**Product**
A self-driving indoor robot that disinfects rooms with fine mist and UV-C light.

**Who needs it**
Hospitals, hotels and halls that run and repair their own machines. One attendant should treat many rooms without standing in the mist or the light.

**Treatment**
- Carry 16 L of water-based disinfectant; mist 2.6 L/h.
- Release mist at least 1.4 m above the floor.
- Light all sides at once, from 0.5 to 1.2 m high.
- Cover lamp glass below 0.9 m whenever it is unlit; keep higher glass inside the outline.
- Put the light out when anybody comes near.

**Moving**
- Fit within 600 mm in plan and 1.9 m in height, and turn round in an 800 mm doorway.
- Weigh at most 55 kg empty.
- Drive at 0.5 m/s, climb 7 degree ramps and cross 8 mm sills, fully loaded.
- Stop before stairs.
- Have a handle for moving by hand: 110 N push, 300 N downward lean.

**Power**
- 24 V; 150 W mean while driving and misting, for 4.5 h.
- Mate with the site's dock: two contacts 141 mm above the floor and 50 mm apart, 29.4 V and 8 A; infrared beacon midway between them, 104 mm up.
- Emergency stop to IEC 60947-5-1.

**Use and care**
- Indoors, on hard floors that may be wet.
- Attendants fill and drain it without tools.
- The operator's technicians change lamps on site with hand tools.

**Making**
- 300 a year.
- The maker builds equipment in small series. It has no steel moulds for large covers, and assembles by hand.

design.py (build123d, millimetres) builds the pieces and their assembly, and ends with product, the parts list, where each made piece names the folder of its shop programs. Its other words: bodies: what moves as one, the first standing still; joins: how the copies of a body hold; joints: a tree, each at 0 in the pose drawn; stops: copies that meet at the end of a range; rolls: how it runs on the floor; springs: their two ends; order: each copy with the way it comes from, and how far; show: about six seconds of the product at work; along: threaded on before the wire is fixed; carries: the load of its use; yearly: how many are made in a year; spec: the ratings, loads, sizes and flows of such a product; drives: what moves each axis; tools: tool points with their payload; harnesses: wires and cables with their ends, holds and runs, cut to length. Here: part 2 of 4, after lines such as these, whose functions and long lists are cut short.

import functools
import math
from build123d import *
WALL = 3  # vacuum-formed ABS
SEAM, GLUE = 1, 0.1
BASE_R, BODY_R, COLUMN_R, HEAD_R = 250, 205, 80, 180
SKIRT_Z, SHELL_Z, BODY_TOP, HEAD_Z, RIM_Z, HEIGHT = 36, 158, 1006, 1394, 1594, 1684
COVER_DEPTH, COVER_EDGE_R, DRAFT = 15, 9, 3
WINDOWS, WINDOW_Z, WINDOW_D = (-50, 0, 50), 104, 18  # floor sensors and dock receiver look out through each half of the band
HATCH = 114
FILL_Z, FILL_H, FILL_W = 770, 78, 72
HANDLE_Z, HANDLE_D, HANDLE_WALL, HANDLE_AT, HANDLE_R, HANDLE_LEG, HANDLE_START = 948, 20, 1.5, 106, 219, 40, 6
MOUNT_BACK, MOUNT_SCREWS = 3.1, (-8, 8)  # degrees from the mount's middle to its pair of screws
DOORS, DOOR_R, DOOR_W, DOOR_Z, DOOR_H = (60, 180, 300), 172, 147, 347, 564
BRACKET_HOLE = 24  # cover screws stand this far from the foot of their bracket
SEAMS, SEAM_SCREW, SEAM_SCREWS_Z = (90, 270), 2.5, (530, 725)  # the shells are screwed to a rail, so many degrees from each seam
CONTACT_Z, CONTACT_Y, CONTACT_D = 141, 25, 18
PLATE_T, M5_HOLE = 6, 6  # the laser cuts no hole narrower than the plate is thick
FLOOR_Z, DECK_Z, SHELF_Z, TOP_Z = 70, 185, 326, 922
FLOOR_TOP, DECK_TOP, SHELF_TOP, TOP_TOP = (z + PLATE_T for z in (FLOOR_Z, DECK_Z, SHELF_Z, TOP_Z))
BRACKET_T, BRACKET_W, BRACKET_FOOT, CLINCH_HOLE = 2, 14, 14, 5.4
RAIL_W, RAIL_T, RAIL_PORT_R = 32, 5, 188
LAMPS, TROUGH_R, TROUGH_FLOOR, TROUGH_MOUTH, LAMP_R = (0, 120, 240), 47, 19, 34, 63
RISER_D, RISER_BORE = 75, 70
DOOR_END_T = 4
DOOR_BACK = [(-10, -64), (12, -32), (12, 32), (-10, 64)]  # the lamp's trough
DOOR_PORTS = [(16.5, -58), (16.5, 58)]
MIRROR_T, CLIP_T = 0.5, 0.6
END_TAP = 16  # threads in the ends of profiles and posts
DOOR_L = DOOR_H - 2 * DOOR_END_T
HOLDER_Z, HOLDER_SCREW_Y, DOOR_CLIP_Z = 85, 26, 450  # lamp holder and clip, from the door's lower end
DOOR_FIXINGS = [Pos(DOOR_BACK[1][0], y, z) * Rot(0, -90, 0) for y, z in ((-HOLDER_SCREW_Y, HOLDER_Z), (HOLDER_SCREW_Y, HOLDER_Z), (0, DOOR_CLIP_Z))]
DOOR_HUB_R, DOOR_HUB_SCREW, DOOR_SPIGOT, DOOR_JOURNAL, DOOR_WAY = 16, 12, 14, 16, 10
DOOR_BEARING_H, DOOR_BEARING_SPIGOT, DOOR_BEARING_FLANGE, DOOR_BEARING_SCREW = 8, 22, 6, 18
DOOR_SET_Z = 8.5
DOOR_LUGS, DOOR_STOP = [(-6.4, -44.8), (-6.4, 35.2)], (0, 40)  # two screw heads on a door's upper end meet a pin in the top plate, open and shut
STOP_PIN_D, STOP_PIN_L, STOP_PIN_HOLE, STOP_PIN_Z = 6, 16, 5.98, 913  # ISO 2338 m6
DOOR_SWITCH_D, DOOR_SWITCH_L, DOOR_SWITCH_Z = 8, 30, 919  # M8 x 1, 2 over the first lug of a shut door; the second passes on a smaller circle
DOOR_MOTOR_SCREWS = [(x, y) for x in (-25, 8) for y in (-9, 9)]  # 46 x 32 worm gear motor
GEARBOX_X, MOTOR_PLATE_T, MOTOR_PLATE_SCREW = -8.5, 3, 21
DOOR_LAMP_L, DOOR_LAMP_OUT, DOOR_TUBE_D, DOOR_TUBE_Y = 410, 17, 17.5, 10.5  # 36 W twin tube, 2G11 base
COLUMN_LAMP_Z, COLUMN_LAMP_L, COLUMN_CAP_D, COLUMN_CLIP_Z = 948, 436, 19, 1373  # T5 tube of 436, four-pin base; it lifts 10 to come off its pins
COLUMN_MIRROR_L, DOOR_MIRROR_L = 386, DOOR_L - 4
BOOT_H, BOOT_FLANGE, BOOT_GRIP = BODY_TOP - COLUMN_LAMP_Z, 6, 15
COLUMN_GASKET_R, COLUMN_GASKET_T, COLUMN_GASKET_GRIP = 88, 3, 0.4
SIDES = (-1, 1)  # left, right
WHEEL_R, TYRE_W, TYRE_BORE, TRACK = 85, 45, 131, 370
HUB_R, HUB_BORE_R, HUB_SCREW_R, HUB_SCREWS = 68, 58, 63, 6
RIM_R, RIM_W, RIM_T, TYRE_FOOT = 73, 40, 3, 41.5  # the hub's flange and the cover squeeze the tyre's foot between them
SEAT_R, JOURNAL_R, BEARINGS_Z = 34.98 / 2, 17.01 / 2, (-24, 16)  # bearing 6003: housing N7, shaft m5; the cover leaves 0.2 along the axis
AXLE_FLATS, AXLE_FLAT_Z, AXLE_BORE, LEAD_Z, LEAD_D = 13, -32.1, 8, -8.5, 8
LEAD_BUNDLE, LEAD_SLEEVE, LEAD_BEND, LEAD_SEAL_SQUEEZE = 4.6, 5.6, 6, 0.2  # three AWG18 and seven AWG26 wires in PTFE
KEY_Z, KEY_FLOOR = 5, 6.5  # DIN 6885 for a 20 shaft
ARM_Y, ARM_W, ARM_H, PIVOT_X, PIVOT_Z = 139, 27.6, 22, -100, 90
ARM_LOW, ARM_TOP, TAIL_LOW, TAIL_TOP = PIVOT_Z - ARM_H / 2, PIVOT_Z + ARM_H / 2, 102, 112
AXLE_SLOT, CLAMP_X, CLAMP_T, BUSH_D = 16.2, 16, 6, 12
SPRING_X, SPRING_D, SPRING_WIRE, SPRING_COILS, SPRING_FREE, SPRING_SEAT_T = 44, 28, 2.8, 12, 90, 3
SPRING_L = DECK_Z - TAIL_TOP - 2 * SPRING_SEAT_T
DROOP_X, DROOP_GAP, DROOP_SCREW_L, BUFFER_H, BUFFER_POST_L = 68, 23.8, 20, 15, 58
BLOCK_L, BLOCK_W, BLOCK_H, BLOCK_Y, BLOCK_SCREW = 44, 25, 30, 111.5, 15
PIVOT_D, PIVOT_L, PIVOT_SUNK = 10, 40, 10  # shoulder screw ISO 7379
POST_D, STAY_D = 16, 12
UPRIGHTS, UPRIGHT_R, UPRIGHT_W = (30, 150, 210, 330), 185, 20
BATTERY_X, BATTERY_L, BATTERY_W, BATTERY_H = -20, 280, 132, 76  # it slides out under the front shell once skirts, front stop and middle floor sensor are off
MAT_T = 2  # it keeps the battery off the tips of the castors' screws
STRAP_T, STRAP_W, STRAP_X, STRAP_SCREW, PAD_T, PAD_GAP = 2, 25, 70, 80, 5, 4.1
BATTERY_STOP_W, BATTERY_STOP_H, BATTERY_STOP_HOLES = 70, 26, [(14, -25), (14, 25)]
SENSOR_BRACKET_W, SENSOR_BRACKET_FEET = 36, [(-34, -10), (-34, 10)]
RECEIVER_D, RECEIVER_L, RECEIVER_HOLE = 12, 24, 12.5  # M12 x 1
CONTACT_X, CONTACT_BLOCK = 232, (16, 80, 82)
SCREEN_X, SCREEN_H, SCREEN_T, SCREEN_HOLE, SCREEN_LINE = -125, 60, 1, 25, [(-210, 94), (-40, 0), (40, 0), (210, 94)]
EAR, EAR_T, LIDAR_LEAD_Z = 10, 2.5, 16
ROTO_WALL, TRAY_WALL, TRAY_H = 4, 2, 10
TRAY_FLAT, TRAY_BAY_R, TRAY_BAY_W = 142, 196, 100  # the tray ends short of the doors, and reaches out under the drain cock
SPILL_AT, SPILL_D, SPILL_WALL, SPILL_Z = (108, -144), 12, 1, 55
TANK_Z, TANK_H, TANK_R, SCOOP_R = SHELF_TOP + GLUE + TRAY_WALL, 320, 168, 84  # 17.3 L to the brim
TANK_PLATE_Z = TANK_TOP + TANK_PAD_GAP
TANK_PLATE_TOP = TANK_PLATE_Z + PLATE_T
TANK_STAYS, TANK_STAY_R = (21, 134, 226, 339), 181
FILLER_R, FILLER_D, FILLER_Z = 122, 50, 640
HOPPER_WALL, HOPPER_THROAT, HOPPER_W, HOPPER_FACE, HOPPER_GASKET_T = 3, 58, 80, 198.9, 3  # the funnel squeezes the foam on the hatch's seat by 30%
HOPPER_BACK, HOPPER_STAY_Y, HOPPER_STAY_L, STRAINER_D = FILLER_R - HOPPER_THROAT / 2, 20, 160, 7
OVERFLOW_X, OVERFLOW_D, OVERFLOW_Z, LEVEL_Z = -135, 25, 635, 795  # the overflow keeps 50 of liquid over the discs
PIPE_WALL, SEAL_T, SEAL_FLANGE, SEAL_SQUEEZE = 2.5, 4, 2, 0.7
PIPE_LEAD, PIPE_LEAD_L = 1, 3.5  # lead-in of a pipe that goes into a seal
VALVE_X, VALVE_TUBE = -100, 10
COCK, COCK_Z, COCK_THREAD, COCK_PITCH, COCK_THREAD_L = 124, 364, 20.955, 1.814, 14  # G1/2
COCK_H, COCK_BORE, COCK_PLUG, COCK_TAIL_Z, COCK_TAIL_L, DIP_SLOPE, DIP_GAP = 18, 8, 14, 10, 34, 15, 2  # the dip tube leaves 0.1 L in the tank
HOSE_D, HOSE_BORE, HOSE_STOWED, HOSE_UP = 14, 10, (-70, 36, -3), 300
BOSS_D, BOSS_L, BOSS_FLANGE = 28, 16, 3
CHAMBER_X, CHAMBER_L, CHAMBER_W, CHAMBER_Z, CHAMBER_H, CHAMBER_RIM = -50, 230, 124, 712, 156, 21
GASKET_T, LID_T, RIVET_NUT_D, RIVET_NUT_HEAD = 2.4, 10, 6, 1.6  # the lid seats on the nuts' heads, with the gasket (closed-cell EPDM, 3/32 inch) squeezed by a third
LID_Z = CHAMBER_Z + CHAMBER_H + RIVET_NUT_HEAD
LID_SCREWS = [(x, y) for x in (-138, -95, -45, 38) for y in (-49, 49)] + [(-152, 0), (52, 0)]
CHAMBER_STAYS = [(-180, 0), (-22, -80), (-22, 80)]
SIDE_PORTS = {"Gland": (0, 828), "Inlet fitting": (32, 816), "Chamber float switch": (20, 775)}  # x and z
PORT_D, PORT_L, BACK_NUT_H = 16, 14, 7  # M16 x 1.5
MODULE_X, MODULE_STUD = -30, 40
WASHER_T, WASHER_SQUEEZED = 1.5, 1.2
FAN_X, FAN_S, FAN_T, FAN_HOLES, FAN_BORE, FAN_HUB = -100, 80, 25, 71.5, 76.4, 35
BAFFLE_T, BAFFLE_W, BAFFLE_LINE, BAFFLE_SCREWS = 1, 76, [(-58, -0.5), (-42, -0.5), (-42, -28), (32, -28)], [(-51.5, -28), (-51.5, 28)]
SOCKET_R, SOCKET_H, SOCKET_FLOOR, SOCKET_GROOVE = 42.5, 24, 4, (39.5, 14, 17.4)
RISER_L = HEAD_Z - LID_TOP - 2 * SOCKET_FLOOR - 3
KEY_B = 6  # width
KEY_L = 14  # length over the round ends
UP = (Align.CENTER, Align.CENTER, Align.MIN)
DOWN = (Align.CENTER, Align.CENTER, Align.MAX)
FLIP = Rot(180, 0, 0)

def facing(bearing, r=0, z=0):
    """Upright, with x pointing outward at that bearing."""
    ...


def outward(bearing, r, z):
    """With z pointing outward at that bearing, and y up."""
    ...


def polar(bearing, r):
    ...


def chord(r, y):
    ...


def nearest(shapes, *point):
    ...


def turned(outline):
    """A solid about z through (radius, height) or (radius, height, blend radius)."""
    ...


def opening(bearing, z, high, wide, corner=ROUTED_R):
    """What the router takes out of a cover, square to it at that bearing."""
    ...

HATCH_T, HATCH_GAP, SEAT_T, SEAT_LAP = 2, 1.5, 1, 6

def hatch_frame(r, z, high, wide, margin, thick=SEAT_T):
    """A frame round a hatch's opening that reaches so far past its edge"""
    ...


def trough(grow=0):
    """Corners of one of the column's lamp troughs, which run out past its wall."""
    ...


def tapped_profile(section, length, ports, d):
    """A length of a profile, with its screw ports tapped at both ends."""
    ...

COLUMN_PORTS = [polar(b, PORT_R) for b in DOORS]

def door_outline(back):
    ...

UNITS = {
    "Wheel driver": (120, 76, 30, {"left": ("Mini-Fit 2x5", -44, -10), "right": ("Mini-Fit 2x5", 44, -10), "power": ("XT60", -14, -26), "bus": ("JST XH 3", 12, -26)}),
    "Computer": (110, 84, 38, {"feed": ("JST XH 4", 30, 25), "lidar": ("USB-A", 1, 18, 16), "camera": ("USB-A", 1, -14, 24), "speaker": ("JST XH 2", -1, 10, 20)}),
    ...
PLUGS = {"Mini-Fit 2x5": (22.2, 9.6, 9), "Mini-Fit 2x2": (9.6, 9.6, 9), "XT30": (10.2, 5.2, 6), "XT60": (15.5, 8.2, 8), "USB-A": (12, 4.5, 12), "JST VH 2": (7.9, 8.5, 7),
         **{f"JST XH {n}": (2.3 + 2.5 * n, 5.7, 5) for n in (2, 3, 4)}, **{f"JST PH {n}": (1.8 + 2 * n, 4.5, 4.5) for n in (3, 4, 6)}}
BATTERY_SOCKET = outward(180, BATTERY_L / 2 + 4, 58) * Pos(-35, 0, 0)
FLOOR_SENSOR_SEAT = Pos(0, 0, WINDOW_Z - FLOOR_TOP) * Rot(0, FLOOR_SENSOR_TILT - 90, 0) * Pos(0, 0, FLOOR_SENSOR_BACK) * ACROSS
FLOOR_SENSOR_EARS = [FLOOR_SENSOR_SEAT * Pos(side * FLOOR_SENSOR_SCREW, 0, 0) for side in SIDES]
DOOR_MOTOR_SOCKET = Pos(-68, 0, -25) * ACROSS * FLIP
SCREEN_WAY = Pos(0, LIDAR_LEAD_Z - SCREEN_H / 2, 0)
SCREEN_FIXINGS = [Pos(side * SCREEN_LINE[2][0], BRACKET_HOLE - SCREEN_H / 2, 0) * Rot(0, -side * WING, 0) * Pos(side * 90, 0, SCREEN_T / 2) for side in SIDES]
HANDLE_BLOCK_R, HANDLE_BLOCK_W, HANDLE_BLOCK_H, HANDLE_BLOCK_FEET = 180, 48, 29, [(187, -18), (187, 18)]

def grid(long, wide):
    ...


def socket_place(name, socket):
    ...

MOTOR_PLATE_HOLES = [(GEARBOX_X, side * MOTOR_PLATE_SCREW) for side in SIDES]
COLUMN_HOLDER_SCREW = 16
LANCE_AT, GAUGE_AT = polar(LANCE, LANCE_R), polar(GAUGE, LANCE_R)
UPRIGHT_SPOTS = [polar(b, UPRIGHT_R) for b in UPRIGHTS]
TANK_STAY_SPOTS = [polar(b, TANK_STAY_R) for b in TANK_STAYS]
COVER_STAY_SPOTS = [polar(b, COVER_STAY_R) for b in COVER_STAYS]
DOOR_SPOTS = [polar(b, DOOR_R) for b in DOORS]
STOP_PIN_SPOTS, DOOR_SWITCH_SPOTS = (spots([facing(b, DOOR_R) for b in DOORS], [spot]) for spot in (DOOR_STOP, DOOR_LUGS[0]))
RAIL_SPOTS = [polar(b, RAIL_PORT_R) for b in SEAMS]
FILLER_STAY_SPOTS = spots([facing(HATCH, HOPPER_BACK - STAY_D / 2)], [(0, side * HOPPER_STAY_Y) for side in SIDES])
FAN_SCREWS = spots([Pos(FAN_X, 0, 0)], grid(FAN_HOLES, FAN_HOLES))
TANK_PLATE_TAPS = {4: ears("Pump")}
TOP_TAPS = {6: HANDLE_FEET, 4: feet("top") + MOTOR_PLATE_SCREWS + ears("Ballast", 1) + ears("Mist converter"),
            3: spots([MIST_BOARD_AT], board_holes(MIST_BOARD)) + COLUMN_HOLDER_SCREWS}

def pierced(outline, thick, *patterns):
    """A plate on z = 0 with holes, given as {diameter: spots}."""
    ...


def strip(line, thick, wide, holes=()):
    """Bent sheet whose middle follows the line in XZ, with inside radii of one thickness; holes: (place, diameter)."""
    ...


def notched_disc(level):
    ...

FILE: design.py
def make_top_plate():
    with BuildSketch() as outline:
        add(notched_disc("top"))
        with Locations(*[facing(b, DOOR_R + GEARBOX_X) for b in DOORS]):
            RectangleRounded(44, 28, 5, mode=Mode.SUBTRACT)  # for a door's hub and its motor's screws
    return pierced(outline.sketch, PLATE_T, TOP_TAPS, {M5_HOLE: UPRIGHT_SPOTS + RAIL_SPOTS + COVER_STAY_SPOTS + COLUMN_PORTS, RISER_D + 3: [(0, 0)]},
                   {STOP_PIN_HOLE: STOP_PIN_SPOTS, DOOR_SWITCH_D: DOOR_SWITCH_SPOTS})


def make_tank_plate():
    with BuildSketch() as outline:
        Circle(TANK_R)
        with Locations(*[facing(b, TANK_STAY_R - 11) for b in (0, *TANK_STAYS)]):
            SlotOverall(40, 20)
        with Locations(*DOOR_SPOTS):
            Circle(SCOOP_R, mode=Mode.SUBTRACT)
        with Locations((OVERFLOW_X + 15, 0)):
            SlotOverall(76, 46, mode=Mode.SUBTRACT)
    return pierced(outline.sketch, PLATE_T, TANK_PLATE_TAPS, {M5_HOLE: TANK_STAY_SPOTS + CHAMBER_STAYS + FILLER_STAY_SPOTS, 34: [LANCE_AT, GAUGE_AT], FILLER_D + 2: [polar(HATCH, FILLER_R)]})


def rod(d, length, thread):
    with BuildSketch() as section:
        Circle(d / 2)
    return tapped_profile(section.sketch, length, [(0, 0)], thread)


RODS = {"base post": (POST_D, DECK_Z - FLOOR_TOP, 6), "body post": (POST_D, SHELF_Z - DECK_TOP, 6), "buffer post": (POST_D, BUFFER_POST_L, 6),
        "tank stay": (STAY_D, TANK_PLATE_Z - SHELF_TOP, 5), "chamber stay": (STAY_D, LID_Z - TANK_PLATE_TOP, 5), "cover stay": (STAY_D, BODY_TOP - WALL - TOP_TOP, 5)}


def make_base_post():
    return rod(*RODS["base post"])


def make_body_post():
    return rod(*RODS["body post"])


def make_buffer_post():
    return rod(*RODS["buffer post"])


def make_tank_stay():
    return rod(*RODS["tank stay"])


def make_chamber_stay():
    return rod(*RODS["chamber stay"])


def make_filler_stay():
    with BuildPart() as stay:
        Cylinder(STAY_D / 2, HOPPER_STAY_L, align=UP)
        Hole(5 / 2, END_TAP)
    return stay.part


def make_cover_stay():
    return rod(*RODS["cover stay"])


def upright_section():
    """Slotted profile 20 x 20, slot 6."""
    with BuildSketch() as section:
        RectangleRounded(UPRIGHT_W, UPRIGHT_W, 1.5)
        with PolarLocations(0, 4):
            Polygon((4, -2.8), (6.7, -5.5), (8.2, -5.5), (8.2, -3.1), (11, -3.1), (11, 3.1), (8.2, 3.1), (8.2, 5.5), (6.7, 5.5), (4, 2.8), align=None, mode=Mode.SUBTRACT)
        Circle(4.2 / 2, mode=Mode.SUBTRACT)
    return section.sketch


def make_upright():
    return tapped_profile(upright_section(), TOP_Z - SHELF_TOP, [(0, 0)], 5)


def rail_section():
    """A tee whose flange lies behind both shells' edges."""
    with BuildSketch() as section:
        Circle(BODY_R - WALL)
        Circle(BODY_R - WALL - RAIL_T, mode=Mode.SUBTRACT)
        with Locations((RAIL_PORT_R, 0)):
            Rectangle(40, RAIL_W, mode=Mode.INTERSECT)
            Rectangle(10, 3, align=(Align.MIN, Align.CENTER))
            Circle(5)
            Circle(4.2 / 2, mode=Mode.SUBTRACT)
    return section.sketch


RAIL_TAPS = [outward(180 + side * SEAM_SCREW, BODY_R - WALL, z - SHELF_TOP) for side in SIDES for z in SEAM_SCREWS_Z]


def make_seam_rail():
    with BuildPart() as rail:
        add(tapped_profile(rail_section(), TOP_Z - SHELF_TOP, [(RAIL_PORT_R, 0)], 5))
        with Locations(*RAIL_TAPS):
            Hole(4 / 2, RAIL_T + 1)
    return rail.part


BRACKET_LINE = [(-BRACKET_FOOT - 7, BRACKET_T / 2), (-BRACKET_T / 2, BRACKET_T / 2), (-BRACKET_T / 2, BRACKET_HOLE + 7)]
BRACKET_NUT = outward(0, BRACKET_T, BRACKET_HOLE)


def make_cover_bracket():
    return strip(BRACKET_LINE, BRACKET_T, BRACKET_W, [(Pos(-BRACKET_FOOT, 0, 0), 4.5), (BRACKET_NUT, CLINCH_HOLE)])


SENSOR_LEG = [(p.X, p.Z) for p in ((FLOOR_SENSOR_SEAT * Pos(0, y, -BRACKET_T / 2)).position for y in (15, -9))]
SENSOR_BRACKET_LINE = [(SENSOR_BRACKET_FEET[0][0] - 6, BRACKET_T / 2), (SENSOR_LEG[0][0], BRACKET_T / 2), *SENSOR_LEG]


def make_sensor_bracket():
    holes = [(Pos(x, y, 0), 4.5) for x, y in SENSOR_BRACKET_FEET] + [(ear, 3) for ear in FLOOR_SENSOR_EARS] + [(FLOOR_SENSOR_SEAT, 11)]
    return strip(SENSOR_BRACKET_LINE, BRACKET_T, SENSOR_BRACKET_W, holes)


HANDLE_BLOCK_HOLES = [Pos(0, y, 0) * outward(180, HANDLE_BLOCK_R, HANDLE_Z - TOP_TOP) * FLIP for y in MOUNT_SCREWS]


def handle_block_outline():
    with BuildSketch() as outline:
        Circle(BODY_R - WALL)
        with Locations((HANDLE_BLOCK_R, 0)):
            Rectangle(30, HANDLE_BLOCK_W, align=(Align.MIN, Align.CENTER), mode=Mode.INTERSECT)
        fillet(outline.vertices(), 2)
    return outline.sketch


def make_handle_block():
    """Leads a push or a lean on the handle past the shell into the top plate."""
    with BuildPart() as block:
        add(pierced(handle_block_outline(), HANDLE_BLOCK_H, {6.6: HANDLE_BLOCK_FEET}))
        with Locations(*HANDLE_BLOCK_HOLES):
            Hole(6.6 / 2)
    return block.part


BATTERY_STOP_LINE = [(23, STRAP_T / 2), (STRAP_T / 2, STRAP_T / 2), (STRAP_T / 2, BATTERY_STOP_H)]
STRAP_LEG = (BATTERY_W + STRAP_T) / 2 + 0.5
STRAP_SIDE = [(STRAP_SCREW + 9, STRAP_T / 2), (STRAP_LEG, STRAP_T / 2), (STRAP_LEG, MAT_T + BATTERY_H + PAD_GAP + STRAP_T / 2)]
STRAP_LINE = [(-x, z) for x, z in STRAP_SIDE] + STRAP_SIDE[::-1]


def make_battery_mat():
    with BuildPart() as mat:
        with BuildSketch():
            RectangleRounded(BATTERY_L, BATTERY_W, 4)
        extrude(amount=MAT_T)
    return mat.part


def make_battery_stop():
    return strip(BATTERY_STOP_LINE, STRAP_T, BATTERY_STOP_W, [(Pos(x, y, 0), 5.5) for x, y in BATTERY_STOP_HOLES])


def make_battery_strap():
    return strip(STRAP_LINE, STRAP_T, STRAP_W, [(Pos(side * STRAP_SCREW, 0, 0), 5.5) for side in SIDES])


def make_lidar_screen():
    """The black wall behind the lidar slot."""
    return strip(SCREEN_LINE, SCREEN_T, SCREEN_H, [(SCREEN_WAY, SCREEN_HOLE), *[(p, 4.5) for p in SCREEN_FIXINGS]])


CONTACT_SEATS = [Pos(0, y, 0) * outward(180, CONTACT_BLOCK[0] / 2, CONTACT_Z - FLOOR_TOP) for y in (-CONTACT_Y, CONTACT_Y)]
RECEIVER_SEAT = outward(180, CONTACT_BLOCK[0] / 2, WINDOW_Z - FLOOR_TOP)
CONTACT = [(2.3, -30), (3, -29.3), (3, 0), (CONTACT_D / 2, 0), (CONTACT_D / 2, 19)]


def make_contact_block():
    with BuildPart() as block:
        Box(*CONTACT_BLOCK, align=UP)
        with Locations(*CONTACT_SEATS):
            Hole(6.2 / 2)
        with Locations(RECEIVER_SEAT):
            Hole(RECEIVER_HOLE / 2)
        with Locations((0, -CONTACT_Y, 0), (0, CONTACT_Y, 0)):
            Hole(5 / 2, END_TAP)
    return block.part


def make_charging_contact():
    return turned([(0, CONTACT[0][1]), *CONTACT, (0, CONTACT[-1][1])])


# ---------------------------------------------------------------- suspension
PIVOT_MOUTH = Pos(0, BLOCK_W / 2, PIVOT_Z - FLOOR_TOP) * Rot(-90, 0, 0)


def make_pivot_block():
    with BuildPart() as block:
        Box(BLOCK_L, BLOCK_W, BLOCK_H, align=UP)
        with Locations(PIVOT_MOUTH):
            Hole(8 / 2)
            CounterSinkHole(PIVOT_D / 2, PIVOT_D / 2 + 0.5, PIVOT_SUNK, 90)  # the bore carries the screw's shoulder, so that its thread isn't bent
        with Locations((-BLOCK_SCREW, 0, 0), (BLOCK_SCREW, 0, 0)):
            Hole(6 / 2, END_TAP)
    return block.part


def arm_outline():
    nose_x, end = PIVOT_X - ARM_H / 2, DROOP_X + 8
    with BuildSketch() as outline:
        Polygon((nose_x, ARM_LOW), (27, ARM_LOW), (42, TAIL_LOW), (end, TAIL_LOW), (end, TAIL_TOP), (26, TAIL_TOP), (16, ARM_TOP), (nose_x, ARM_TOP), align=None)
        fillet(outline.vertices().group_by(Axis.X)[0], 10)
        fillet([nearest(outline.vertices(), 42, TAIL_LOW), nearest(outline.vertices(), 16, ARM_TOP)], 8)
        fillet(outline.vertices().group_by(Axis.X)[-1], 2)
    return outline.sketch


ARM_TAPS = [(Pos(x, 0, ARM_LOW) * FLIP, 6, 14) for x in (-CLAMP_X, CLAMP_X)] + [(Pos(SPRING_X, 0, TAIL_TOP), 5, 18), (Pos(DROOP_X, 0, TAIL_TOP), 6, 15)]


def make_swing_arm():
    with BuildPart() as arm:
        extrude(Plane.XZ * arm_outline(), ARM_W / 2, both=True)
        with Locations(*[Pos(PIVOT_X, side * ARM_W / 2, PIVOT_Z) * Rot(-90 * side, 0, 0) for side in SIDES]):
            CounterSinkHole(BUSH_D / 2, BUSH_D / 2 + 0.5, counter_sink_angle=90)
        with Locations((0, 0, WHEEL_R + AXLE_FLATS / 2)):
            Box(AXLE_SLOT, ARM_W, ARM_H, align=DOWN, mode=Mode.SUBTRACT)  # 0.5 shallower than the axle, so that the cap squeezes
        for place, d, depth in ARM_TAPS:
            with Locations(place):
                Hole(d / 2, depth)
    return arm.part


def make_axle_cap():
    with BuildSketch() as outline:
        RectangleRounded(2 * CLAMP_X + 20, 26, 3)
    return pierced(outline.sketch, CLAMP_T, {6.6: [(-CLAMP_X, 0), (CLAMP_X, 0)]})


SPRING_SEAT = [(9.5, 14), (10.5, 13), (10.5, SPRING_SEAT_T), (15, SPRING_SEAT_T), (15, 0)]


def bored(outside, bore):
    """A turned piece with a plain hole through it."""
    return turned([(bore / 2, outside[0][1]), *outside, (bore / 2, outside[-1][1])])


def tube(d, bore, length):
    return bored([(d / 2, 0), (d / 2, length)], bore)


def make_spring_seat():
    return bored(SPRING_SEAT, 5.5)


def make_spring():
    return tube(SPRING_D, SPRING_D - 2 * SPRING_WIRE, SPRING_L)


# ---------------------------------------------------------------- hub motor, with z outward from the tyre's middle
AXLE_INNER = [(7.5, -60), (8, -59.5), (8, -26), (JOURNAL_R, -25), (JOURNAL_R, -14), (11, -14)]
AXLE_OUTER = [(8, 26), (JOURNAL_R, 25), (JOURNAL_R, 16), (9.7, 16), (9.99, 15.7), (9.99, -3), (11, -3)]
LEAD_HOLE = Pos(0, 0, LEAD_Z) * Rot(90, 0, 0)
CLIP_GROOVE = (9.5, 13, 14.3)  # DIN 471, 20 x 1.2
HUB_INSIDE = [(HUB_BORE_R + 0.5, -RIM_W / 2), (HUB_BORE_R, -19), (HUB_BORE_R, 14), (54, 14), (54, 16), (18, 16), (SEAT_R, 16.5), (SEAT_R, 26), (15, 26), (15, 28)]
HUB_OUTSIDE = [(22, 28), (30, RIM_W / 2 + RIM_T), (RIM_R - 1, RIM_W / 2 + RIM_T), (RIM_R, RIM_W / 2 + RIM_T - 1)]
HUB_SEAT = [(HUB_R - 1, -RIM_W / 2), (HUB_R, 3 - RIM_W / 2), (HUB_R, RIM_W / 2), (RIM_R, RIM_W / 2)]  # knurled
HUB_COVER_INSIDE = [(18, -14), (SEAT_R, -14.5), (SEAT_R, -24.2), (15, -24.2), (15, -26)]
HUB_COVER_SPIGOT = [(HUB_BORE_R - 0.5, -14), (HUB_BORE_R - 0.03, -15), (HUB_BORE_R - 0.03, -RIM_W / 2), (RIM_R, -RIM_W / 2)]
HUB_COVER_BACK = [(22, -26), (25, -24), (RIM_R, -24)]
HUB_GROOVE = (HUB_BORE_R - 1.2, -18.2, -16.2)


def groove(r, z0, z1, to):
    return turned([(r, z0), (to, z0), (to, z1), (r, z1)])


def make_axle():
    with BuildPart() as axle:
        add(bored(AXLE_INNER + AXLE_OUTER[::-1], 0))
        add(groove(*CLIP_GROOVE, 12), mode=Mode.SUBTRACT)
        with Locations(*[(0, side * (AXLE_FLATS / 2 + 2), AXLE_FLAT_Z) for side in SIDES]):
            Box(20, 4, 40, align=DOWN, mode=Mode.SUBTRACT)
        with BuildSketch(Plane.XZ.offset(-KEY_FLOOR)):
            with Locations((0, KEY_Z)):
                SlotOverall(KEY_L, KEY_B, rotation=90)
        extrude(amount=-KEY_B, mode=Mode.SUBTRACT)
        with Locations((0, 0, LEAD_Z + LEAD_D / 2 + 0.5)):
            Cylinder(AXLE_BORE / 2, 60, align=DOWN, mode=Mode.SUBTRACT)
        with Locations(LEAD_HOLE):
            Cylinder(LEAD_D / 2, 12, align=UP, mode=Mode.SUBTRACT)
    return axle.part


HUB_SCREW_SPOTS, HUB_TAP = [polar(360 / HUB_SCREWS * k, HUB_SCREW_R) for k in range(HUB_SCREWS)], 10


def make_hub():
    with BuildPart() as hub:
        add(turned(HUB_INSIDE + HUB_OUTSIDE + HUB_SEAT[::-1]))
        with Locations(*[(x, y, HUB_INSIDE[0][1]) for x, y in HUB_SCREW_SPOTS]):
            Hole(4 / 2, HUB_TAP)
    return hub.part


def make_hub_cover():
    with BuildPart() as cover:
        add(turned(HUB_COVER_INSIDE + HUB_COVER_BACK + HUB_COVER_SPIGOT[::-1]))
        add(groove(*HUB_GROOVE, HUB_R), mode=Mode.SUBTRACT)
        with Locations(*HUB_SCREW_SPOTS):
            Hole(4.5 / 2)
    return cover.part


def make_tyre():
    side = [(TYRE_BORE / 2, TYRE_FOOT / 2, 0), (RIM_R + 0.5, TYRE_FOOT / 2, 0), (RIM_R + 1, TYRE_W / 2, 0), (WHEEL_R, TYRE_W / 2, 8)]
    return turned([(r, -z, blend) for r, z, blend in side] + side[::-1])


@functools.cache
def make_stator():
    with BuildPart() as stator:
        add(turned([(10, -3), (17, -3), (17, 2), (33, 2), (33, -8), (38, -8), (38, 10), (33, 10), (33, 7), (17, 7), (17, 13), (10, 13)]))
        with BuildSketch(Plane.XY.offset(-8)):
            with PolarLocations(43, 27):
                Rectangle(12, 4)
            with PolarLocations(49.3, 27):
                Rectangle(2, 9.5)
        extrude(amount=18)
        with Locations((0, KEY_FLOOR + 0.3 + KEY_B / 2, KEY_Z)):
            Box(KEY_B, KEY_B, 20, mode=Mode.SUBTRACT)
    return stator.part


def make_winding():
    with BuildPart() as winding:
        add(groove(38, -11, 13, 48))
        add(make_stator(), mode=Mode.SUBTRACT)
    return winding.part


def make_encoder_board():
    with BuildPart() as board:
        add(groove(18, -9.5, -8, 32))
        with Locations((0, 0, -8)), PolarLocations(25, 3):
            Cylinder(2.5, 10, align=UP)
        with Locations((0, 25, -9.5)):
            Box(6, 5, 1.5, align=DOWN)
    return board.part


def make_encoder_ring():
    return groove(22, -14, -12, 28)


def through_axle(d, bore=0):
    """What runs from the axle's end along its bore, and bends out through the cross hole to the stator."""
    start = (0, 0, AXLE_INNER[0][1])
    with BuildPart() as run:
        with BuildLine() as path:
            FilletPolyline(start, (0, 0, LEAD_Z), (0, -17.7, LEAD_Z), radius=LEAD_BEND)
        with BuildSketch(Plane(start)):
            Circle(d / 2)
            if bore:
                Circle(bore / 2, mode=Mode.SUBTRACT)
        sweep(path=path.wire())
    return run.part


def make_motor_lead():
    return through_axle(LEAD_BUNDLE)


def make_lead_sleeve():
    return through_axle(LEAD_SLEEVE, LEAD_BUNDLE + GLUE)


def make_lead_seal():
    r = AXLE_BORE / 2 + LEAD_SEAL_SQUEEZE
    return bored([(r, 0), (r, 7), (r - 0.5, 8)], LEAD_SLEEVE - 2 * LEAD_SEAL_SQUEEZE)


def make_magnet_ring():
    with BuildPart() as ring:
        add(groove(54, -12, 14, HUB_BORE_R - 0.03))
        with Locations((0, 0, 1)), PolarLocations(52.8, 30):
            Box(3.4, 9.5, 20)
    return ring.part


def make_hub_plug():
    return bored([(15.6, 26.3), (15.6, 28), (18, 28), (16, 29.5)], 0)


def make_bearing_inner():
    return tube(22.8, 17, 10)


def make_bearing_outer():
    return bored([(17.2, 0), (17.5, 0.3), (17.5, 9.7), (17.2, 10)], 23.2)


def make_circlip():
    with BuildPart() as clip:
        with BuildSketch():
            Circle(12)
            with Locations((12, 0)):
                RectangleRounded(5, 10, 2)
            Circle(CLIP_GROOVE[0], mode=Mode.SUBTRACT)
            Rectangle(20, 2, align=(Align.MIN, Align.CENTER), mode=Mode.SUBTRACT)
        extrude(amount=1.2)
    return clip.part


def make_pivot_screw():
    with BuildPart() as screw:
        add(bored([(4, -13), (4, -2.8), (3.1, -2.8), (3.1, 0), (PIVOT_D / 2 - 0.02, 0), (PIVOT_D / 2 - 0.02, PIVOT_L), (8, PIVOT_L), (8, PIVOT_L + 7)], 0))
        add(hexagon(5, PIVOT_L + 3, 4), mode=Mode.SUBTRACT)
    return screw.part


def make_pivot_bush():
    return bored([(5.5, -9), (BUSH_D / 2 + 0.04, -8.2), (BUSH_D / 2 + 0.04, 0), (9, 0), (9, 1)], PIVOT_D + 0.04)


def make_buffer():
    return bored([(3, -12), (3, 0), (10, 0), (10, BUFFER_H)], 0)


# ---------------------------------------------------------------- doors and lamps
DOOR_HUB_SCREWS = [(0, -DOOR_HUB_SCREW), (0, DOOR_HUB_SCREW)]
SPIGOT = [(DOOR_SPIGOT / 2 - 0.5, -3.5), (DOOR_SPIGOT / 2, -3), (DOOR_SPIGOT / 2, 0), (DOOR_HUB_R, 0)]
COLLAR_H = DOOR_Z - SHELF_TOP - DOOR_BEARING_H
DOOR_PIN = [(DOOR_JOURNAL / 2 - 0.6, 21), (DOOR_JOURNAL / 2 - 0.05, 20), (DOOR_JOURNAL / 2 - 0.05, COLLAR_H), (DOOR_HUB_R, COLLAR_H)]
DOOR_HUB = [(7.5, 16), (8, 15.5), (8, 6), (DOOR_HUB_R, 6)]
THRUST_Z = PLATE_T + DOOR_BEARING_H
DOOR_BEARING = [(DOOR_BEARING_SPIGOT / 2 - 0.5, THRUST_Z), (DOOR_BEARING_SPIGOT / 2, THRUST_Z - 0.5), (DOOR_BEARING_SPIGOT / 2, 0), (24, 0), (24, -DOOR_BEARING_FLANGE)]


def make_door_end():
    return pierced(door_outline([(-24, -20), (-24, 20)]), DOOR_END_T, {6.2: DOOR_LUGS, 4.5: DOOR_PORTS, 3.4: DOOR_HUB_SCREWS, DOOR_SPIGOT + 0.3: [(0, 0)]})


def make_door_pin():
    """The lower pivot, hollow for the lamp's wires"""
    with BuildPart() as pin:
        add(bored(SPIGOT + DOOR_PIN[::-1], DOOR_WAY))
        with Locations(*DOOR_HUB_SCREWS):
            Hole(3 / 2)
    return pin.part


def make_door_pin_liner():
    return bored([(8.5, 1), (8.5, 0), (DOOR_WAY / 2 + 0.04, 0), (DOOR_WAY / 2 + 0.04, -25), (DOOR_WAY / 2 - 0.4, -26)], DOOR_WAY - 1.5)


def make_door_stop():
    r = STOP_PIN_D / 2
    return bored([(r - 0.6, 0), (r, 0.6), (r, STOP_PIN_L - 0.6), (r - 0.6, STOP_PIN_L)], 0)


def make_door_switch():
    return tube(DOOR_SWITCH_D, 0, DOOR_SWITCH_L)


def make_door_hub():
    with BuildPart() as hub:
        add(bored(SPIGOT + DOOR_HUB[::-1], 0))
        with Locations((0, 0, DOOR_HUB[0][1])):
            CounterSinkHole(6 / 2, 7 / 2, counter_sink_angle=90)
        with Locations(*DOOR_HUB_SCREWS):
            Hole(3 / 2)
        with Locations(outward(180, 0, DOOR_SET_Z)):
            Cylinder(3 / 2, 10, align=UP, mode=Mode.SUBTRACT)
    return hub.part


def make_door_bearing():
    """It goes in from under the shelf; with it and the motor off, a door drops and tilts out"""
    with BuildPart() as bearing:
        add(bored(DOOR_BEARING, DOOR_JOURNAL))
        with Locations((0, -DOOR_BEARING_SCREW), (0, DOOR_BEARING_SCREW)):
            Hole(4.5 / 2)
    return bearing.part


def make_motor_plate():
    """A door motor lifts off on it, from above"""
    with BuildSketch() as outline:
        with Locations((GEARBOX_X, 0)):
            RectangleRounded(50, 56, 5)
    return pierced(outline.sketch, MOTOR_PLATE_T, {3.4: DOOR_MOTOR_SCREWS, 4.5: MOTOR_PLATE_HOLES, 11: [(0, 0)]})


def plug_room(plug):
    wide, thick, deep = PLUGS[plug]
    room = Solid.make_box(wide + 0.4, thick + 0.4, deep + 0.2, Plane((-wide / 2 - 0.2, -thick / 2 - 0.2, -deep - 0.2)))
    if plug == "XT60":
        room -= [Solid.make_cylinder(2.1, deep, Plane((side * 3.6, 0, -deep - 0.5))) for side in SIDES]  # its pins
    return room


def make_door_motor():
    with BuildPart() as motor:
        with Locations((GEARBOX_X, 0, 0)):
            Box(46, 32, 25, align=DOWN)
        fillet(motor.edges().filter_by(Axis.Z), 3)
        with Locations(Pos(-47, 0, -12.5) * Rot(0, 90, 0)):
            Cylinder(12.2, 32)
        with Locations((-68, 0, -1)):
            Box(11, 22, 24, align=DOWN)  # Hall encoder
        add(DOOR_MOTOR_SOCKET * plug_room("JST PH 6"), mode=Mode.SUBTRACT)
        Cylinder(5, 0.8, align=UP)
        Hole(3.05, 22)
        with Locations(*DOOR_MOTOR_SCREWS):
            Hole(3 / 2, 6)
    return motor.part


def make_door_motor_shaft():
    with BuildPart() as shaft:
        add(bored([(2.98, -21.9), (2.98, 13.5), (2.5, 14)], 0))
        with Locations((3.5, 0, 3)):
            Box(2, 6, 12, align=UP, mode=Mode.SUBTRACT)
    return shaft.part


def mirror_line(floor, wide, deep):
    """The middle of a mirror that lies in a trough of that half floor, half mouth and depth."""
    flare = math.atan2(deep, wide - floor)
    x, leg = floor - MIRROR_T / 2 * math.tan(flare / 2), math.hypot(deep, wide - floor) - 1
    side = [(x + leg * math.cos(flare), MIRROR_T / 2 + leg * math.sin(flare)), (x, MIRROR_T / 2)]
    return [(-u, v) for u, v in side] + side[::-1]


DOOR_MIRROR = mirror_line(DOOR_BACK[2][1], DOOR_BACK[3][1], DOOR_BACK[2][0] - DOOR_BACK[3][0])
COLUMN_MIRROR = mirror_line(TROUGH_FLOOR, TROUGH_MOUTH, chord(COLUMN_R, TROUGH_MOUTH) - TROUGH_R)
COLUMN_MIRROR_Z = HEAD_Z - 1 - COLUMN_MIRROR_L / 2


def make_door_mirror():
    return strip(DOOR_MIRROR, MIRROR_T, DOOR_MIRROR_L, [(Pos(p.position.Y, p.position.Z - DOOR_L / 2, 0), 3.4) for p in DOOR_FIXINGS])


def make_column_mirror():
    return strip(COLUMN_MIRROR, MIRROR_T, COLUMN_MIRROR_L, [(Pos(0, COLUMN_CLIP_Z - COLUMN_MIRROR_Z, 0), 3.4)])


TWIN_PINS, T5_PINS = [(0, y) for y in (-16.5, -5.5, 5.5, 16.5)], grid(6.4, 8)


def make_door_lamp_holder():
    """Holder 2G11, with the lamp's axis as z and its foot toward +x."""
    with BuildPart() as holder:
        with Locations((2, 0, 0)):
            Box(2 * DOOR_LAMP_OUT - 4, 44, 22, align=DOWN)
        with Locations((DOOR_LAMP_OUT - 1.5, 0, -11)):
            Box(3, 60, 12)
        with Locations(*[Pos(DOOR_LAMP_OUT, side * HOLDER_SCREW_Y, -11) * Rot(0, 90, 0) for side in SIDES]):
            Hole(3.4 / 2)
        with Locations(*TWIN_PINS):
            Hole(1.2, 8)
    return holder.part


def make_door_lamp():
    with BuildPart() as lamp:
        with BuildSketch():
            SlotOverall(44, 23, rotation=90)
        extrude(amount=25)
        with Locations((0, -DOOR_TUBE_Y, 0), (0, DOOR_TUBE_Y, 0)):
            Cylinder(DOOR_TUBE_D / 2, DOOR_LAMP_L, align=UP)
        fillet(lamp.edges().group_by(Axis.Z)[-1], 5)
        with Locations(Pos(0, 0, DOOR_LAMP_L - 18) * Rot(90, 0, 0)):
            Cylinder(4, 2 * DOOR_TUBE_Y)
        with Locations(*TWIN_PINS):
            Cylinder(1.2, 7, align=DOWN)
    return lamp.part


def make_column_lamp_holder():
    high = COLUMN_LAMP_Z - TOP_TOP
    with BuildPart() as holder:
        with BuildSketch():
            SlotOverall(2 * COLUMN_HOLDER_SCREW + 10, 12, rotation=90)
        extrude(amount=3)
        Cylinder(11, high, align=UP)
        with Locations((0, -COLUMN_HOLDER_SCREW), (0, COLUMN_HOLDER_SCREW)):
            Hole(3.4 / 2)
        with Locations(*[(x, y, high) for x, y in T5_PINS]):
            Hole(1.2, 8)
    return holder.part


def make_column_lamp():
    cap = COLUMN_CAP_D / 2
    with BuildPart() as lamp:
        add(bored([(cap, 0), (cap, 22), (8, 22), (8, COLUMN_LAMP_L - 22), (cap, COLUMN_LAMP_L - 22), (cap, COLUMN_LAMP_L)], 0))
        with Locations(*T5_PINS):
            Cylinder(1.2, 7, align=DOWN)
    return lamp.part


def make_lamp_boot():
    """Shuts a trough level with the top cover, and hoods tube and socket below it against drips and UV-C"""
    under_flange = BOOT_H - BOOT_FLANGE
    with BuildPart() as boot:
        with BuildSketch(Plane.XY.offset(under_flange)) as flange:
            with Locations((-LAMP_R, 0)):
                Polygon(*trough(-GLUE), align=None)
                Circle(COLUMN_R, mode=Mode.INTERSECT)
            fillet(flange.vertices(), 0.5)
            Circle(BOOT_GRIP / 2, mode=Mode.SUBTRACT)
        extrude(amount=BOOT_FLANGE)
        add(turned([(COLUMN_CAP_D / 2 + 0.6, 0), (12, 0), (12.6, under_flange), (COLUMN_CAP_D / 2, under_flange)]))
    return boot.part


def make_column_gasket():
    """Stuck under the top cover, it closes round the column and its boots"""
    return tube(2 * COLUMN_GASKET_R, 2 * (COLUMN_R - COLUMN_GASKET_GRIP), COLUMN_GASKET_T)


def lamp_clip(apart, d, out, wide):
    """A spring clip on z = 0 whose jaws close round tubes of diameter d, so far apart and so far out."""
    with BuildPart() as clip:
        with BuildSketch(Plane.XZ):
            for wall, mode in ((CLIP_T, Mode.ADD), (0, Mode.SUBTRACT)):
                with Locations(*{(side * apart / 2, out) for side in SIDES}):
                    Circle(d / 2 + wall, mode=mode)
                with Locations((0, CLIP_T - wall)):
                    Rectangle(apart + 9 + 2 * wall, out, align=(Align.CENTER, Align.MIN), mode=mode)
            with Locations((0, out + d / 4)):
                Rectangle(60, d, align=(Align.CENTER, Align.MIN), mode=Mode.SUBTRACT)
            with Locations((0, out)):
                Rectangle(apart + 9, d / 2, mode=Mode.SUBTRACT)
        extrude(amount=wide / 2, both=True)
        Hole(3.4 / 2, 2)
    return clip.part


def make_door_lamp_clip():
    return lamp_clip(2 * DOOR_TUBE_Y, DOOR_TUBE_D, DOOR_LAMP_OUT, 12)


def make_column_lamp_clip():
    return lamp_clip(0, COLUMN_CAP_D, LAMP_R - TROUGH_R - MIRROR_T, 20)


# ---------------------------------------------------------------- tank and mist unit
def tank_plan(grow):
    """Three lobes between the rooms in which the doors revolve."""
    with BuildSketch() as plan:
        Circle(TANK_R + grow)
        with Locations(*[facing(b, DOOR_R) for b in DOORS]):
            Circle(SCOOP_R - grow, mode=Mode.SUBTRACT)
        fillet(plan.vertices(), 20 + grow)
    return plan.sketch


def vessel(plan, high, edge, wall):
    with BuildPart() as body:
        extrude(Pos(0, 0, wall) * plan, high - 2 * wall)
        fillet(body.edges().filter_by(Plane.XY), edge - wall)
    return body.part


def tank_body(wall):
    return vessel(tank_plan(-wall), TANK_H, 10, wall)


PIPE_SPOTS = [(OVERFLOW_X, 0), LANCE_AT, GAUGE_AT]

TANK_OPENINGS = [(polar(HATCH, FILLER_R), FILLER_D + 2 * SEAL_T), ((VALVE_X, 0), VALVE_TUBE + 2 * SEAL_T), *[(spot, OVERFLOW_D + 2 * SEAL_T) for spot in PIPE_SPOTS]]
TANK_DRAIN = outward(COCK, TANK_R, COCK_Z - TANK_Z)


def make_tank():
    with BuildPart() as tank:
        add(tank_body(0))
        add(tank_body(ROTO_WALL), mode=Mode.SUBTRACT)
        for place, d in [(Pos(*spot, TANK_H), d) for spot, d in TANK_OPENINGS] + [(TANK_DRAIN, BOSS_D)]:
            with Locations(place):
                Hole(d / 2, 2 * ROTO_WALL)
    return tank.part


def tray_plan(grow):
    with BuildSketch() as plan:
        Circle(TRAY_BAY_R)
        with Locations(facing(HATCH)):
            Rectangle(BASE_R, TRAY_BAY_W, align=(Align.MIN, Align.CENTER), mode=Mode.INTERSECT)
        Circle(TANK_R)
        with Locations(*[facing(b, TRAY_FLAT) for b in DOORS]):
            Rectangle(40, 190, align=(Align.MIN, Align.CENTER), mode=Mode.SUBTRACT)
        fillet(plan.vertices(), 10)
        offset(amount=grow)
    return plan.sketch


def tray_body(wall, high=TRAY_H):
    with BuildPart() as body:
        extrude(Pos(0, 0, wall) * tray_plan(3 - wall * (1 - math.tan(math.radians(DRAFT)))), high - wall, taper=-DRAFT)
        fillet(body.edges().group_by(Axis.Z)[0], 6 - wall)
    return body.part


def make_drip_tray():
    with BuildPart() as tray:
        add(tray_body(0))
        add(tray_body(TRAY_WALL), mode=Mode.SUBTRACT)
        with Locations(SPILL_AT):
            Hole(SPILL_D / 2 + GLUE)
    return tray.part


def make_spill_pipe():
    """Leads what the tray catches past the electrics, and out under the base."""
    return tube(SPILL_D, SPILL_D - 2 * SPILL_WALL, TANK_Z - SPILL_Z)


def chamber_plan(inward, corner):
    with BuildSketch() as plan:
        with Locations((CHAMBER_X, 0)):
            RectangleRounded(CHAMBER_L - 2 * inward, CHAMBER_W - 2 * inward, corner)
    return plan.sketch


def chamber_body(wall):
    return vessel(chamber_plan(wall, 20 - wall), CHAMBER_H, 8, wall)


CHAMBER_PORTS = {**{name: Pos(x, 0, 0) * outward(270, CHAMBER_W / 2, z - CHAMBER_Z) for name, (x, z) in SIDE_PORTS.items()}, "Drain valve": Pos(VALVE_X, 0, 0) * Rot(0, 180, 0)}
CHAMBER_HOLES = ([(Pos(x, y, CHAMBER_H), RIVET_NUT_D) for x, y in LID_SCREWS] + [(Pos(MODULE_X + side * MODULE_STUD, 0, 0) * FLIP, 5.2) for side in SIDES]
                 + [(place, PORT_D + 0.5) for place in CHAMBER_PORTS.values()] + [(Pos(OVERFLOW_X, 0, 0) * FLIP, OVERFLOW_D + 2 * SEAL_T)])


def make_mist_chamber():
    with BuildPart() as chamber:
        add(chamber_body(0))
        add(chamber_body(ROTO_WALL), mode=Mode.SUBTRACT)
        extrude(Pos(0, 0, CHAMBER_H) * chamber_plan(CHAMBER_RIM, 5), -2 * ROTO_WALL, mode=Mode.SUBTRACT)
        for place, d in CHAMBER_HOLES:
            with Locations(place):
                Hole(d / 2, ROTO_WALL + 1)
    return chamber.part


def make_lid_gasket():
    with BuildSketch() as outline:
        add(chamber_plan(5, 15))
        add(chamber_plan(CHAMBER_RIM, 5), mode=Mode.SUBTRACT)
    return pierced(outline.sketch, GASKET_T, {8.5: LID_SCREWS})


def lid_outline():
    with BuildSketch() as outline:
        add(chamber_plan(4, 16))
        with Locations((CHAMBER_STAYS[0][0] + 20, 0)):
            SlotCenterToCenter(40, 20)
        with Locations((CHAMBER_STAYS[1][0], 0)):
            SlotCenterToCenter(2 * CHAMBER_STAYS[2][1], 20, rotation=90)
        fillet([v for v in outline.vertices() if sum(v in e.vertices() for e in outline.edges().filter_by(GeomType.LINE)) == 2], 12)
    return outline.sketch


LID_TAPS = {4: FAN_SCREWS + BAFFLE_SCREWS}


def make_chamber_lid():
    return pierced(lid_outline(), LID_T, LID_TAPS, {4.5: LID_SCREWS, 5.5: CHAMBER_STAYS, RISER_BORE: [(0, 0)], FAN_BORE: [(FAN_X, 0)]})


def make_baffle():
    """Turns the fan's air down onto the liquid, and keeps splashes out of the riser."""
    return strip(BAFFLE_LINE, BAFFLE_T, BAFFLE_W, [(Pos(x, y, 0), 4.5) for x, y in BAFFLE_SCREWS])


SOCKET_INSIDE = [(RISER_D / 2 + 1.2, SOCKET_H), (RISER_D / 2 + 0.2, SOCKET_H - 2), (RISER_D / 2 + 0.2, SOCKET_FLOOR), (RISER_BORE / 2, SOCKET_FLOOR), (RISER_BORE / 2, 0)]


def make_riser_socket():
    with BuildPart() as socket:
        add(turned(SOCKET_INSIDE + [(SOCKET_R, 0), (SOCKET_R, SOCKET_H)]))
        add(groove(*SOCKET_GROOVE, RISER_BORE / 2), mode=Mode.SUBTRACT)
    return socket.part


def pipe_end(d, z, way):
    """The lead-in at a pipe's end; way: 1 if the pipe goes on upward."""
    return [(d / 2 - PIPE_LEAD, z), (d / 2, z + way * PIPE_LEAD_L)]


RISER_ENDS = pipe_end(RISER_D, 0, 1), pipe_end(RISER_D, RISER_L, -1)
OVERFLOW_COLLAR_R, OVERFLOW_COLLAR_Z = 15.5, CHAMBER_Z - SEAL_FLANGE - OVERFLOW_Z  # the collar lies under the chamber's seal, and so sets the level
OVERFLOW_FOOT = [*pipe_end(OVERFLOW_D, 0, 1), (OVERFLOW_D / 2, OVERFLOW_COLLAR_Z - 4), (OVERFLOW_COLLAR_R, OVERFLOW_COLLAR_Z - 4)]
OVERFLOW_HEAD = [*pipe_end(OVERFLOW_D, LEVEL_Z - OVERFLOW_Z, -1), (OVERFLOW_D / 2, OVERFLOW_COLLAR_Z), (OVERFLOW_COLLAR_R, OVERFLOW_COLLAR_Z)]


def make_riser():
    return bored(RISER_ENDS[0] + RISER_ENDS[1][::-1], RISER_BORE)


def make_overflow_pipe():
    return bored(OVERFLOW_FOOT + OVERFLOW_HEAD[::-1], OVERFLOW_D - 2 * PIPE_WALL)


def hopper_body(wall):
    """A spigot with a shoulder, which widens to a box behind the filler hatch; with a wall, the room in it."""
    r, low, shoulder = FILLER_D / 2 - wall, FILLER_Z + wall, TANK_PLATE_TOP + wall
    throat_z, box_z, top = TANK_PLATE_TOP + 8 + wall / 3, FILL_Z - 2 + wall / 3, FILL_Z + FILL_H + 5 - wall
    with BuildSketch(Plane((FILLER_R, 0, throat_z))) as throat:
        Circle(HOPPER_THROAT / 2 - wall)
    with BuildSketch(Plane.XY.offset(box_z)) as plan:
        Circle(HOPPER_FACE - wall)
        with Locations((HOPPER_BACK + wall, 0)):
            Rectangle(BODY_R, HOPPER_W - 2 * wall, align=(Align.MIN, Align.CENTER), mode=Mode.INTERSECT)
        fillet([v for v in plan.vertices() if abs(v.Y) > 1], 5 - wall)
    with BuildPart() as body:
        extrude(plan.sketch, top - box_z)
        fillet(body.edges().group_by(Axis.Z)[-1], 4.5 - wall)
        loft([throat.sketch, plan.sketch], ruled=True)
        add(Pos(FILLER_R, 0, 0) * bored([(r, low, 5 - wall), (r, shoulder, wall), (HOPPER_THROAT / 2 - wall, shoulder), (HOPPER_THROAT / 2 - wall, throat_z)], 0))
    return body.part


FILLER_MOUTH = (FILL_Z + SEAT_LAP, FILL_H - 2 * SEAT_LAP, FILL_W - 2 * SEAT_LAP)
STRAINER = [Pos(FILLER_R + x, y, FILLER_Z) * FLIP for x, y in [(0, 0), *[polar(45 * k, 14) for k in range(8)]]]


def make_filler_neck():
    """A funnel on the tank plate. Two stays hold its mouth against the hatch's seat, so that all that passes the opening runs into the tank; the hatch is its lid."""
    with BuildPart() as neck:
        add(hopper_body(0))
        add(hopper_body(HOPPER_WALL), mode=Mode.SUBTRACT)
        add(opening(180, *FILLER_MOUTH), mode=Mode.SUBTRACT)
        with Locations(*STRAINER):
            Hole(STRAINER_D / 2, 2 * HOPPER_WALL)
    return neck.part


def make_filler_gasket():
    return hatch_frame(BODY_R - WALL - SEAT_T, FILL_Z, FILL_H, FILL_W, -1, HOPPER_GASKET_T)


def pipe_seal(d):
    """A push-in rubber seal for a pipe through a tank's wall, with its flange on z = 0."""
    r = d / 2 + SEAL_T
    return bored([(r - 1, -ROTO_WALL - 3), (r, -ROTO_WALL - 1), (r, 0), (r + 3, 0), (r + 3, SEAL_FLANGE)], d - 2 * SEAL_SQUEEZE)


def make_filler_seal():
    return pipe_seal(FILLER_D)


def make_pipe_seal():
    return pipe_seal(OVERFLOW_D)


def make_return_seal():
    return pipe_seal(VALVE_TUBE)


def hexagon(flats, z, high):
    with BuildPart() as prism:
        with BuildSketch(Plane.XY.offset(z)):
            RegularPolygon(flats / 2, 6, major_radius=False)
        extrude(amount=high)
    return prism.part


def fitting(outside, flats, bore, high=5):
    """A threaded fitting whose hexagon stands on z = 0."""
    with BuildPart() as body:
        add(bored(outside, 0))
        add(hexagon(flats, 0, high))
        if bore:
            Hole(bore / 2)
    return body.part


STEM_L = TANK_H - 2 * ROTO_WALL
BUNG = [(4, -14), (OVERFLOW_D / 2 - 1.5, -14), (OVERFLOW_D / 2, -11), (OVERFLOW_D / 2, SEAL_FLANGE), (15, SEAL_FLANGE), (15, 14), (5.5, 14)]  # it plugs into a pipe seal
PORT_THREAD = [(PORT_D / 2, -PORT_L), (PORT_D / 2, 0)]


def make_suction_lance():
    return bored([(6.5, -STEM_L), (6.5, 25 - STEM_L), (4, 28 - STEM_L), *BUNG, (5.5, 24)], 4)


def make_tank_float_switch():
    """One float tells an empty tank, the other 16 L."""
    floats = [corner for z in (8 - STEM_L, -42) for corner in ((4, z), (8.5, z), (8.5, z + 24), (4, z + 24))]
    return bored([(4, -STEM_L), *floats, *BUNG, (5.5, 24)], 0)


def make_chamber_float_switch():
    return fitting([(6.5, -50), (6.5, -20), (3, -18), (3, -PORT_L), *PORT_THREAD, (5, 5), (5, 12)], 22, 0)


def make_inlet_fitting():
    return fitting([*PORT_THREAD, (5.5, 5), (5.5, 18)], 22, 4)


def make_gland():
    return fitting([*PORT_THREAD, (8, 7), (10, 7), (10, 18), (7, 24)], 22, 5)


def make_port_washer():
    return tube(22, PORT_D, WASHER_T)


def make_drain_boss():
    """As welded: its flange has taken the curve of the tank's wall."""
    with BuildPart() as boss:
        Cylinder(20, 2 * BOSS_FLANGE, align=DOWN)
        with Locations(Pos(0, 0, -BOSS_FLANGE - TANK_R) * Rot(90, 0, 0)):
            Cylinder(TANK_R, 50, mode=Mode.SUBTRACT)
        Cylinder(BOSS_D / 2, BOSS_L, align=DOWN)
        Hole(COCK_THREAD / 2)
    return boss.part


COCK_TAIL = outward(0, 0, COCK_TAIL_Z)
DIP_TUBE = Pos(0, 0, 2 - COCK_THREAD_L) * Rot(-DIP_SLOPE, 0, 0)
DIP_MOUTH = Plane.XZ.offset(COCK_Z - TANK_Z - ROTO_WALL - DIP_GAP)


def make_drain_cock():
    with BuildPart() as cock:
        add(fitting([(COCK_THREAD / 2, -COCK_THREAD_L), (COCK_THREAD / 2, 0)], 24, 0, COCK_H))
        for d, mode in ((HOSE_BORE + 0.5, Mode.ADD), (COCK_BORE - 0.5, Mode.SUBTRACT)):
            with Locations(COCK_TAIL):
                Cylinder(d / 2, COCK_TAIL_L, align=UP, mode=mode)
            with Locations(DIP_TUBE):
                Cylinder(d / 2, 120, align=DOWN, mode=mode)
        split(bisect_by=DIP_MOUTH, keep=Keep.BOTTOM)
        with Locations((0, 0, COCK_H)):
            CounterBoreHole(COCK_BORE / 2, COCK_PLUG / 2, COCK_H - 3, COCK_H + COCK_THREAD_L - 0.5)
    return cock.part


def make_drain_cock_handle():
    """The plug with its wing, shut; a quarter turn brings its port to the tail."""
    with BuildPart() as plug:
        with Locations((0, 0, 3)):
            Cylinder(COCK_PLUG / 2 - 0.02, COCK_H - 2, align=UP)
            Cylinder(COCK_BORE / 2, 12, align=UP, mode=Mode.SUBTRACT)
        with Locations(outward(270, 0, COCK_TAIL_Z)):
            Cylinder(COCK_BORE / 2 - 0.25, COCK_PLUG, align=UP, mode=Mode.SUBTRACT)
        with BuildSketch(Plane.XY.offset(COCK_H + 1)):
            SlotOverall(30, 6, rotation=90)
        extrude(amount=9)
    return plug.part


def make_drain_hose():
    """Stowed upright beside the tank, with its end over the liquid. It pulls out through the hatch and hangs over the base into a bucket."""
    start, bend = ((-x, 0, COCK_TAIL_Z) for x in (COCK_TAIL_L - 19, COCK_TAIL_L + 1))
    with BuildPart() as hose:
        with BuildLine() as path:
            Line(start, bend)
            Spline(bend, HOSE_STOWED, tangents=((-1, 0, 0), (0, 1, 0)))
            Line(HOSE_STOWED, (HOSE_STOWED[0], HOSE_UP, HOSE_STOWED[2]))
        with BuildSketch(Plane(start, z_dir=(-1, 0, 0))):
            Circle(HOSE_D / 2)
            Circle(HOSE_BORE / 2, mode=Mode.SUBTRACT)
        sweep(path=path.wire())
    return hose.part


def make_hose_clamp():
    with BuildPart() as clamp:
        Cylinder(HOSE_D / 2 + 0.4, 7)
        with Locations((0, HOSE_D / 2, 0)):
            Box(5, 5, 7)  # ear
        Hole(HOSE_D / 2 - 0.2)
    return clamp.part


def make_drain_valve():
    with BuildPart() as valve:
        add(fitting([*PORT_THREAD, (11, 5), (11, 32), (VALVE_TUBE / 2, 34), (VALVE_TUBE / 2, 72)], 22, 6))
        with Locations((0, 26, 20)):
            Box(26, 36, 26)  # coil
    return valve.part


def make_mist_module():
    with BuildPart() as module:
        with BuildSketch():
            RectangleRounded(100, 76, 10)
        extrude(amount=28)
        fillet(module.edges().group_by(Axis.Z)[-1], 2)
        with Locations((-6, 0, 28)), GridLocations(40, 36, 2, 2):
            Cylinder(14, 1.5, align=UP)  # retaining rings round the four discs
            Hole(9, 3)
        with Locations((-MODULE_STUD, 0, 0), (MODULE_STUD, 0, 0)):
            Cylinder(5 / 2, 13, align=DOWN)
    return module.part


def make_sealing_washer():
    return tube(12, 5, WASHER_T)


def make_fan_frame():
    with BuildPart() as frame:
        with BuildSketch():
            RectangleRounded(FAN_S, FAN_S, 4)
            Circle(FAN_BORE / 2, mode=Mode.SUBTRACT)
            with GridLocations(FAN_HOLES, FAN_HOLES, 2, 2):
                Circle(4.3 / 2, mode=Mode.SUBTRACT)
        extrude(amount=FAN_T)
        Cylinder(FAN_HUB / 2, 3, align=UP)
        Cylinder(4, 18, align=UP)
        with PolarLocations(0, 2, angular_range=180):
            Box(FAN_BORE + 1, 4, 3, align=UP)
    return frame.part


def make_fan_rotor():
    with BuildPart() as rotor:
        add(turned([(0, 18.1), (4.05, 18.1), (4.05, 3.4), (FAN_HUB / 2, 3.4), (FAN_HUB / 2, FAN_T - 0.5, 1.5), (0, FAN_T - 0.5)]))
        with Locations((0, 0, 14)), PolarLocations(25, 7):
            Box(22, 22, 1.2, rotation=(40, 0, 0))
    return rotor.part


def cased(name, fins=0):
    long, wide, high, sockets = UNITS[name]
    with BuildPart() as unit:
        with BuildSketch():
            RectangleRounded(long + 2 * EAR, wide, 3)
            with Locations(*grid(long + EAR, wide - EAR)):
                Circle(4.5 / 2, mode=Mode.SUBTRACT)
        extrude(amount=EAR_T)
        with BuildSketch():
            RectangleRounded(long, wide, 3)
        extrude(amount=high)
        if fins:
            with Locations((0, math.copysign(wide / 4, fins), high)), GridLocations(0, 6, 1, abs(fins)):
                Box(long, 3, 10, mode=Mode.SUBTRACT)
        for socket, (plug, *_) in sockets.items():
            add(socket_place(name, socket) * plug_room(plug), mode=Mode.SUBTRACT)
    return unit.part


def make_wheel_driver():
    return cased("Wheel driver", fins=5)


def make_computer():
    return cased("Computer", fins=-6)


def make_ballast():
    return cased("Ballast")


def make_mist_converter():
    return cased("Mist converter")


def make_speaker():
    with BuildPart() as speaker:
        add(cased("Speaker"))
        with Locations((0, 0, UNITS["Speaker"][2])):
            Cone(6, 17, 5, align=DOWN, mode=Mode.SUBTRACT)
    return speaker.part


def make_lidar():
    """Its head shows in the slot."""
    base = UNITS["Lidar"][2]
    with BuildPart() as lidar:
        add(cased("Lidar"))
        add(bored([(25, base), (23, base + 28, 3)], 0))
    return lidar.part


PUMP_PORTS = [Pos(x, -10, UNITS["Pump"][2] + 12) for x in (12, -12)]  # in, out


def make_pump():
    with BuildPart() as pump:
        add(cased("Pump"))
        with Locations(*PUMP_PORTS):
            Cylinder(5.5, 12, align=DOWN)
            Hole(2, 12)
    return pump.part


def make_battery():
    with BuildPart() as battery:
        Box(BATTERY_L, BATTERY_W, BATTERY_H, align=UP)
        fillet(battery.edges(), 4)
        with Locations(BATTERY_SOCKET):
            Box(27, 12, 4, align=DOWN)  # XT60 panel socket
        add(BATTERY_SOCKET * plug_room("XT60"), mode=Mode.SUBTRACT)
    return battery.part
